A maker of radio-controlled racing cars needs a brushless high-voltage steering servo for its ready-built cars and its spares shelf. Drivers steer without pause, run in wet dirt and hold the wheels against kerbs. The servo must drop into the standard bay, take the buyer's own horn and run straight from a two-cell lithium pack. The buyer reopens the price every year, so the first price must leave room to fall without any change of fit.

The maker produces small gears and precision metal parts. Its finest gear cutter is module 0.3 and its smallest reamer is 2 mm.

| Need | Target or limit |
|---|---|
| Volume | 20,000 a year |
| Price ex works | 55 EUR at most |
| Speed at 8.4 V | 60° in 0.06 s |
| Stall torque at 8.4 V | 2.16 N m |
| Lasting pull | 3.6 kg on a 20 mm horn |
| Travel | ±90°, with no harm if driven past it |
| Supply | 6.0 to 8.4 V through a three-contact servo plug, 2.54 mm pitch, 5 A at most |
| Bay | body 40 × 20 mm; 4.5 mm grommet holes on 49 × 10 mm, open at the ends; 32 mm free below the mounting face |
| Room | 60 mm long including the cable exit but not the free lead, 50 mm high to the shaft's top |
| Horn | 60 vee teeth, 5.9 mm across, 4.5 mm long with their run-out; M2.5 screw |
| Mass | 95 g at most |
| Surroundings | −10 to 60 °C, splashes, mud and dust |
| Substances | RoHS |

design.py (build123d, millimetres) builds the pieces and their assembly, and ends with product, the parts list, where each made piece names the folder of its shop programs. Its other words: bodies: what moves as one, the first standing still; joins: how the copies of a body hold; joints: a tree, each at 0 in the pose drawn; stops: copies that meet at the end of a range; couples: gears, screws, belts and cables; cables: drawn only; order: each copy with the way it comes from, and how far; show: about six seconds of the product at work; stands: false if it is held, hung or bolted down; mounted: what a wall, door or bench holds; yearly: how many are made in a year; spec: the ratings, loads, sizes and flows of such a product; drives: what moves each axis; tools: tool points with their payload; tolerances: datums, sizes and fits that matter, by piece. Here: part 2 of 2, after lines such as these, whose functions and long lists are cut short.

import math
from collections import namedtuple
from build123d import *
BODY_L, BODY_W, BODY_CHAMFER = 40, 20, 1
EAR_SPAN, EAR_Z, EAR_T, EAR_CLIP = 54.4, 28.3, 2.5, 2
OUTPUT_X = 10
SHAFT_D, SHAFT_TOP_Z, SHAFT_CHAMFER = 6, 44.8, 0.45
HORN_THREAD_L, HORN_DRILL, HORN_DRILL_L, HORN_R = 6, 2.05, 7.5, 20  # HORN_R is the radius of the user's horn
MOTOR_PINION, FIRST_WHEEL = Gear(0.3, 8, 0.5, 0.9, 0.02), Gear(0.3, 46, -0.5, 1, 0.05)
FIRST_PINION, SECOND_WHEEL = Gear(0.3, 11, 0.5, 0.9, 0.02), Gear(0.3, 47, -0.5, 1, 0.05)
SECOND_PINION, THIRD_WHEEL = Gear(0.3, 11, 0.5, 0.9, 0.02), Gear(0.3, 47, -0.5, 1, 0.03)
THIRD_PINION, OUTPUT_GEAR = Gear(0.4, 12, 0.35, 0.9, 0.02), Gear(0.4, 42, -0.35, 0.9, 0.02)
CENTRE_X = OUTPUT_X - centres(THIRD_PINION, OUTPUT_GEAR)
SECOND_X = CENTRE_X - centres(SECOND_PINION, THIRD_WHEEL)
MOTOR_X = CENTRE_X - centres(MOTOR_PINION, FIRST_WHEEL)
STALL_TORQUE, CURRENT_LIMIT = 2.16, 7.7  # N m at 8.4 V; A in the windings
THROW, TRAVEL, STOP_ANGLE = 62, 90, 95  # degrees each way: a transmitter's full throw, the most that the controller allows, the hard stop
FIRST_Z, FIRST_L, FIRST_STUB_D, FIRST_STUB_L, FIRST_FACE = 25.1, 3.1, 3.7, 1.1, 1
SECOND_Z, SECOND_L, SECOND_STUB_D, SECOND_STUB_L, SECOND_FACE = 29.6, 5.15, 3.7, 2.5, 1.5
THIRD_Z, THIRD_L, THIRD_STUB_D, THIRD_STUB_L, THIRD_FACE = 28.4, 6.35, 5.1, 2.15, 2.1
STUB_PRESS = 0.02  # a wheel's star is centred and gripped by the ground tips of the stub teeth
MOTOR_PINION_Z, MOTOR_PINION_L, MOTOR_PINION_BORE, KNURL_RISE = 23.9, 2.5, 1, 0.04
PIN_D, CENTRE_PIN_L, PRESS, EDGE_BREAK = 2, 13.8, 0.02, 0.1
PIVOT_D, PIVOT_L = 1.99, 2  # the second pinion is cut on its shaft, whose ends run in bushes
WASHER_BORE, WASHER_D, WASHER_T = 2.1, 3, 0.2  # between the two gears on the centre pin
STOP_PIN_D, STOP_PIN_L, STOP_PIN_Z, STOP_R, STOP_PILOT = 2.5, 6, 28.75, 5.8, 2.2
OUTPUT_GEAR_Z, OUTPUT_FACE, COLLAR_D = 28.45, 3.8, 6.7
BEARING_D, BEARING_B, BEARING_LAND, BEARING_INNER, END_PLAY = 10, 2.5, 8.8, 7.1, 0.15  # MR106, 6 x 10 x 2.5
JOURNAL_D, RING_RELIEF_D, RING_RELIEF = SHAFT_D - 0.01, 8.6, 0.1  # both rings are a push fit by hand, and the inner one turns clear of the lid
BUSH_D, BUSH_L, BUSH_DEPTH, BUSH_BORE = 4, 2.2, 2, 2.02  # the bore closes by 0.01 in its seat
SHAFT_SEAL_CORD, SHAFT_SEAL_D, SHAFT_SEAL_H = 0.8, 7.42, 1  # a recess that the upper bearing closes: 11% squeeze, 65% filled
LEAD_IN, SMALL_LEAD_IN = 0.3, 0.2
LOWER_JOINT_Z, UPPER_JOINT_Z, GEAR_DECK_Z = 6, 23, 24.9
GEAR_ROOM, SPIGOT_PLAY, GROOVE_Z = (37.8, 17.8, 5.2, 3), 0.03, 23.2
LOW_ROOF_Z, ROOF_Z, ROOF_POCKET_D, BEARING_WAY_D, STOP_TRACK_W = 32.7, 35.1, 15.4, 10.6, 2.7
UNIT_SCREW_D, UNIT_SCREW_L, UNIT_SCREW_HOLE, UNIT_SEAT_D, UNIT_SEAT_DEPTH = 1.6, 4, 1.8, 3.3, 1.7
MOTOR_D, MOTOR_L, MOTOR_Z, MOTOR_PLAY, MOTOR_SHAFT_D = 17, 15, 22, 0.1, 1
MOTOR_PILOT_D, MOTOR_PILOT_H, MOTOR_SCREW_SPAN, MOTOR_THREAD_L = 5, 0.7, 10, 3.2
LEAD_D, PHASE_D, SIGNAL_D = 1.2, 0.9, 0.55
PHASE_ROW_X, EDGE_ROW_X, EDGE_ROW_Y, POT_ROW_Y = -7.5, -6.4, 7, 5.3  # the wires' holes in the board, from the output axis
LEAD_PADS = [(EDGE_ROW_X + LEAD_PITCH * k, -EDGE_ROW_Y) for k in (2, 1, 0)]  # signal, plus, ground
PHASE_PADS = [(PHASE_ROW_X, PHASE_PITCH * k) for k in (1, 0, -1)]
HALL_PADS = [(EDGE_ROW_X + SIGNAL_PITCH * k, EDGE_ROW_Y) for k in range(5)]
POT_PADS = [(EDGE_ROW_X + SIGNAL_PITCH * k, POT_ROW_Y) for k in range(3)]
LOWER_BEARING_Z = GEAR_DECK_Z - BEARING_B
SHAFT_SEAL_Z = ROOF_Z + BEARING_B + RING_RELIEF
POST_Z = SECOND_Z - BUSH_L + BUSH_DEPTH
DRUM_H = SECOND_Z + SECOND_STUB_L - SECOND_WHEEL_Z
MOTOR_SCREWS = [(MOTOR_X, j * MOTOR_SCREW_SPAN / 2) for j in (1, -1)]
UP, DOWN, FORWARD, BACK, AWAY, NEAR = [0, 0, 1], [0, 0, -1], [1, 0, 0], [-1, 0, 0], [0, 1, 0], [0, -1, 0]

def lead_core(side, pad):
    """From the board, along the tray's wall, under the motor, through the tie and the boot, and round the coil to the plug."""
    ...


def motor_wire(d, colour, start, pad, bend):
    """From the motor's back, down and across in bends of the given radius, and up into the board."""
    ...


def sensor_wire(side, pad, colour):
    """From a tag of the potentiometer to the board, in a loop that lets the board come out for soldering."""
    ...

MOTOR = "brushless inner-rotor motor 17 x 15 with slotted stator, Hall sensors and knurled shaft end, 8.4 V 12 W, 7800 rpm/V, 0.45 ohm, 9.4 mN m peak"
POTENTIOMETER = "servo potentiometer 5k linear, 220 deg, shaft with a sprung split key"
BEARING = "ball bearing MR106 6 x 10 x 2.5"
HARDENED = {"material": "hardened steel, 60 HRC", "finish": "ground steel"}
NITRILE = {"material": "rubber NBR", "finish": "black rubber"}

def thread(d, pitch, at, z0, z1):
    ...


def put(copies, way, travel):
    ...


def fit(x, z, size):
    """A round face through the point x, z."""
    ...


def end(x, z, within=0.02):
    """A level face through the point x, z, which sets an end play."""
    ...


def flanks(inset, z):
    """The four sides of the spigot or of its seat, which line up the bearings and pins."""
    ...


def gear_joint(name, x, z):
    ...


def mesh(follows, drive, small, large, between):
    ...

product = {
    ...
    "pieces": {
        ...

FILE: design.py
        "Stop pin": {"bought": "hardened dowel pin 2.5 m6 x 6, steel, ISO 8734", **HARDENED, "grams": 0.23},
        "Bearing outer ring": {"bought": BEARING, "material": "bearing steel", "finish": "ground steel", "grams": 0.4},
        "Bearing inner ring": {"bought": BEARING, "material": "bearing steel", "finish": "ground steel", "grams": 0.2},
        "Motor stator": {"bought": MOTOR, "material": "steel", "finish": "nickel", "grams": 14,
                         "threads": [thread(UNIT_SCREW_D, 0.35, (0, y), 0, -MOTOR_THREAD_L) for _, y in MOTOR_SCREWS]},
        "Motor rotor": {"bought": MOTOR, "material": "steel", "finish": "dark steel", "grams": 2.8},
        "Potentiometer body": {"bought": POTENTIOMETER, "material": "PBT-GF30", "finish": "dark green plastic", "grams": 1},
        "Potentiometer shaft": {"bought": POTENTIOMETER, "material": "acetal (POM)", "finish": "white plastic", "grams": 0.1},
        "Unit screw, thread lock": {"bought": "ISO4762 M1.6x4"},
        "Case screw, thread lock": {"bought": "ISO4762 M2x25", "finish": "blackened steel"},
        "Upper case seal": {"bought": "O-ring 30 x 0.6 NBR", **NITRILE, "grams": 0.03},
        "Lower case seal": {"bought": "O-ring 30 x 0.6 NBR", **NITRILE, "grams": 0.03},
        "Shaft seal": {"bought": "O-ring 6 x 0.8 NBR", **NITRILE, "grams": 0.01},
        "Cable tie": {"bought": "cable tie 1.8 x 71, heat-stabilised nylon", "material": "PA6", "finish": "black plastic", "grams": 0.05},
        "Servo plug": {"bought": "JR servo plug, 3 contacts at 2.54 mm, 5 A peak", "material": "PA6", "finish": "black plastic", "grams": 0.6},
    },
    "bodies": {
        "case": ["Middle case-1"],
        "output": ["Output shaft-1", "Stop pin-1", "Bearing inner ring-1", "Bearing inner ring-2", "Potentiometer shaft-1"],
        "third gear": ["Third pinion-1", "Third wheel-1"],
        "second gear": ["Second pinion-1", "Second wheel-1"],
        "first gear": ["First pinion-1", "First wheel-1"],
        "rotor": ["Motor rotor-1", "Motor pinion-1"],
    },
    "joins": [
        ["Pin bush-1", "Middle case-1", "press"], ["Pin bush-2", "Middle case-1", "press"], ["Pin bush-3", "Top case-1", "press"], ["Pin bush-4", "Top case-1", "press"],
        ["Stop pin-1", "Output shaft-1", "press"],
        ["Third pinion-1", "Third wheel-1", "press"], ["Second pinion-1", "Second wheel-1", "press"], ["First pinion-1", "First wheel-1", "press"],
        ["Motor pinion-1", "Motor rotor-1", "press"],
        ["Label panel-1", "Top case-1", "glue"], ["Insulating pad-1", "Bottom cover-1", "glue"],  # both are self-adhesive
    ],
    "joints": [
        {"name": "output", "type": "hinge", "on": "case", "moves": "output", "at": [OUTPUT_X, 0, OUTPUT_GEAR_Z], "axis": UP, "range": [-TRAVEL, TRAVEL]},
        gear_joint("third gear", CENTRE_X, THIRD_Z), gear_joint("second gear", SECOND_X, SECOND_Z),
        gear_joint("first gear", CENTRE_X, FIRST_Z), gear_joint("rotor", MOTOR_X, MOTOR_Z),
    ],
    "stops": [{"joint": "output", "at": angle, "between": ["Stop pin-1", "Top case-1"]} for angle in (-STOP_ANGLE, STOP_ANGLE)],
    "couples": [
        mesh("third gear", "output", THIRD_PINION, OUTPUT_GEAR, ["Third pinion-1", "Output shaft-1"]),
        mesh("second gear", "third gear", SECOND_PINION, THIRD_WHEEL, ["Second pinion-1", "Third wheel-1"]),
        mesh("first gear", "second gear", FIRST_PINION, SECOND_WHEEL, ["First pinion-1", "Second wheel-1"]),
        mesh("rotor", "first gear", MOTOR_PINION, FIRST_WHEEL, ["Motor pinion-1", "First wheel-1"]),
    ],
    # A shunt and a comparator end each pulse at 7.7 A in the windings, at a stall, a start or a reversal alike. Greased, the train passes 0.63 to 0.76:
    # 7.7 A x 1.225 mN m/A x 367.4 x 0.63 = 2.18 N m, a third of it lasting. Unloaded, 61900 rpm turn the output 60 degrees in 0.06 s.
    # The lasting torque takes 1.6 A to hold and 1.9 A rms to move to and fro: 2.5 W with the board, which warm the case by 23 K.
    # The controller cuts the current back to a third after two seconds of stall, and down to nothing as its thermistor goes from 85 to 95 C
    "drives": [{"joint": "output", "by": ["Motor stator-1", "Motor rotor-1"], "rated": STALL_TORQUE / 3, "peak": STALL_TORQUE, "speed": 1000, "brake": False}],
    # The payload is the lasting pull on the user's horn, 20 from the axis, and asks 0.71 N m of the drive; it stands on the shaft's end
    "tools": [{"on": "Output shaft-1", "at": [OUTPUT_X, 0, SHAFT_TOP_Z], "payload_kg": 3.6}],
    # Rails: 6.0 to 8.4 V from the receiver, through the plug and the lead (3 x 0.3 mm2) to J1; 5 V, 30 mA from the board's regulator U2.
    # The controller holds the lead's mean current to 3.7 A, and the buffer capacitors smooth the bridge's 78 kHz pulses, so that the plug carries 4.8 A at most.
    # Motor: three-phase bridge Q1 to Q6 (12 A) with gate drivers U3 to U5, shunt R20 and its amplifier U6; J2, three wires of 0.25 mm2. Hall sensors: 5 V, ground and three inputs of the controller U1, J3, five wires.
    # The upper switch of a phase chops, and the lower one is switched on between its pulses, so that the body diodes carry only the dead time.
    # Potentiometer: 5 V, ground and an analogue input of U1, J4, three wires. Thermistor R21: another analogue input. Command pulse: the lead's third core to a timer of U1.
    # There is no brake and no stop button
    "cables": [
        *(lead_core(side, pad) for side, pad in zip((1, 0, -1), LEAD_PADS)),
        *(motor_wire(PHASE_D, colour, (MOTOR_X + 3, pad[1]), pad, 3) for pad, colour in zip(PHASE_PADS, ("yellow", "green", "blue"))),
        *(motor_wire(SIGNAL_D, colour, (MOTOR_X + 3 - k, EDGE_ROW_Y), pad, 2.4 + 0.7 * k) for k, (pad, colour) in enumerate(zip(HALL_PADS, ("black", "red", "yellow", "green", "blue")))),
        *(sensor_wire(side, pad, colour) for side, pad, colour in zip((-1, 0, 1), POT_PADS, ("red", "white", "black"))),
    ],
    "order": [
        {"put": ["Middle case-1"]},
        put(["Pin bush-1", "Pin bush-2"], UP, 10),
        {"group": "motor", "steps": [{"put": ["Motor stator-1", "Motor rotor-1"]}, put(["Motor pinion-1"], UP, 6)]},
        put(["@motor"], DOWN, 25),  # with heat-sink paste round its can
        put(["Unit screw, thread lock-1", "Unit screw, thread lock-2"], UP, 15),
        put(["Potentiometer body-1", "Potentiometer shaft-1"], DOWN, 22),  # with its three wires on
        put(["Unit screw, thread lock-3", "Unit screw, thread lock-4"], DOWN, 22),
        put(["Bearing outer ring-1", "Bearing inner ring-1"], UP, 16),
        # Every bore, bush, thrust face and tooth, and the shaft seal, is greased as it goes in: 0.3 g of synthetic lithium grease with PTFE, NLGI 1, -40 to 150 C
        {"group": "first gear", "steps": [{"put": ["First wheel-1"]}, put(["First pinion-1"], UP, 5)]},
        {"put": ["@first gear"], "path": [[2, 0, 0], [0, 0, 15]]},  # slid under the post
        put(["Centre pin-1"], UP, 16),
        {"group": "output gear", "steps": [{"put": ["Output shaft-1"]}, put(["Stop pin-1"], UP, 18)]},
        put(["@output gear"], UP, 18),
        {"group": "second gear", "steps": [{"put": ["Second wheel-1"]}, put(["Second pinion-1"], UP, 8)]},
        put(["@second gear"], UP, 20),
        put(["Thrust washer-1"], UP, 20),
        {"group": "third gear", "steps": [{"put": ["Third pinion-1"]}, put(["Third wheel-1"], UP, 5)]},
        put(["@third gear"], UP, 20),
        put(["Upper case seal-1"], UP, 40),
        put(["Bearing outer ring-2", "Bearing inner ring-2"], UP, 22),
        {"group": "lid", "steps": [{"put": ["Top case-1"]}, put(["Pin bush-3", "Pin bush-4", "Shaft seal-1"], DOWN, 18)]},
        put(["@lid"], UP, 65),
        put(["Lower case seal-1"], DOWN, 10),
        # The lead, with plug, boot and tie on, and the potentiometer's wires are soldered to the board before it goes in; the motor's wires are soldered after, from the open side
        put(["Control board-1"], DOWN, 12),
        put(["Cable boot-1"], DOWN, 12),
        put(["Cable tie-1"], DOWN, 12),
        put(["Servo plug-1"], BACK, 10),
        # Neutral, travel and current limit are calibrated through the pads on the board's underside, before the cover closes
        {"group": "cover", "steps": [{"put": ["Bottom cover-1"]}, put(["Insulating pad-1"], UP, 8)]},
        put(["@cover"], DOWN, 42),
        put([f"Case screw, thread lock-{k}" for k in range(1, 5)], DOWN, 70),
        put(["Label panel-1"], UP, 75),
    ],
    "show": [{"move": {"output": THROW}, "seconds": 1}, {"move": {"output": -THROW}, "seconds": 1.5}, {"move": {"output": TRAVEL}, "seconds": 1.3},
             {"move": {"output": -TRAVEL}, "seconds": 1.4}, {"move": {"output": 0}, "seconds": 0.8}],
    # Every gear axis is placed to 0.03, and the meshes bear 0.055 (the output) to 0.09 (the motor). Shaft and gears have 0.15 of end play, and 0.03 at the worst
    "tolerances": {
        "Top case": {"general": "ISO 2768-fH", "datums": [[0, BODY_W / 2 - 0.4, UPPER_JOINT_Z], [OUTPUT_X + BEARING_D / 2, 0, ROOF_Z + 1]],
                     "features": [fit(OUTPUT_X + BEARING_D / 2, ROOF_Z + 1, "JS6"), *(fit(x + BUSH_D / 2, ROOF_Z + 1, "JS7") for x in (CENTRE_X, SECOND_X)), *flanks(0, GEAR_DECK_Z - 0.4),
                                  end(OUTPUT_X + BEARING_D / 2 - LEAD_IN, ROOF_Z + BEARING_B), *(end(x, ROOF_Z + BUSH_DEPTH) for x in (CENTRE_X, SECOND_X)),
                                  fit(OUTPUT_X + SHAFT_SEAL_D / 2, SHAFT_SEAL_Z + SHAFT_SEAL_H / 2, "JS9")]},
        "Middle case": {"general": "ISO 2768-fH", "datums": [[0, BODY_W / 2 - 0.4, UPPER_JOINT_Z], [OUTPUT_X - BEARING_D / 2, 0, GEAR_DECK_Z - 1]],
                        "features": [fit(OUTPUT_X - BEARING_D / 2, GEAR_DECK_Z - 1, "JS6"), fit(CENTRE_X + BUSH_D / 2, GEAR_DECK_Z - 1, "JS7"), fit(SECOND_X + BUSH_D / 2, POST_Z - 1, "JS7"),
                                     fit(MOTOR_X + MOTOR_PILOT_D / 2, MOTOR_Z + MOTOR_PILOT_H, "H7"),
                                     end(OUTPUT_X + BEARING_D / 2 - LEAD_IN, LOWER_BEARING_Z), end(CENTRE_X, GEAR_DECK_Z - BUSH_DEPTH), end(SECOND_X, POST_Z - BUSH_DEPTH),
                                     *flanks(SPIGOT_PLAY, GEAR_DECK_Z - 0.5)]},
        "Pin bush": {"features": [fit((BUSH_D + PRESS) / 2, BUSH_L / 2, "js6"), end((BUSH_D + BUSH_BORE) / 4, BUSH_L)]},
        "Motor pinion": {"features": [{"at": [0, 0, MOTOR_PINION_L / 2], "d": MOTOR_PINION_BORE, "size": "H9"}]},
        "First pinion": {"features": [end(WASHER_D / 2 - SMALL_LEAD_IN, FIRST_L, 0.01)]},
        "Second pinion": {"features": [end(WASHER_D / 2 - SMALL_LEAD_IN, SECOND_L, 0.01), *(fit(PIVOT_D / 2, z, "h6") for z in (-1, SECOND_L + 1))]},
        "Third pinion": {"features": [end(WASHER_D / 2 - SMALL_LEAD_IN, THIRD_L, 0.01)]},
        **{f"{name} wheel": {"features": [{"at": [0, 0, z], "d": d - STUB_PRESS, "size": "JS9", "position": 0.02}]}
           for name, d, z in (("First", FIRST_STUB_D, FIRST_FACE / 2), ("Second", SECOND_STUB_D, DRUM_H - 1), ("Third", THIRD_STUB_D, THIRD_FACE / 2))},
        "Output shaft": {"features": [*(fit(JOURNAL_D / 2, z - LOWER_BEARING_Z, "js5") for z in (GEAR_DECK_Z - 1, ROOF_Z + 1)),
                                      *(end((SHAFT_D + COLLAR_D) / 4, z - LOWER_BEARING_Z) for z in (GEAR_DECK_Z, ROOF_Z - END_PLAY)),
                                      end(-STOP_R, OUTPUT_GEAR_Z + OUTPUT_FACE - LOWER_BEARING_Z, 0.05)]},
    },
    "stands": False,
    "mounted": ["Top case-1"],
    "spec": {
        "grams": 75,
        "size": [EAR_SPAN, BODY_W, SHAFT_TOP_Z], "volts": 8.4, "mates": [["Output shaft-1", "M2.5"]],
        "use": "vehicle", "celsius": [-10, 60],
        "loads": [{"joint": "output", "newton_metres": STALL_TORQUE}, {"on": "Output shaft-1", "newtons": 1000 * STALL_TORQUE / HORN_R, "way": AWAY, "at": [OUTPUT_X, 0, SHAFT_TOP_Z]}],
    },
}
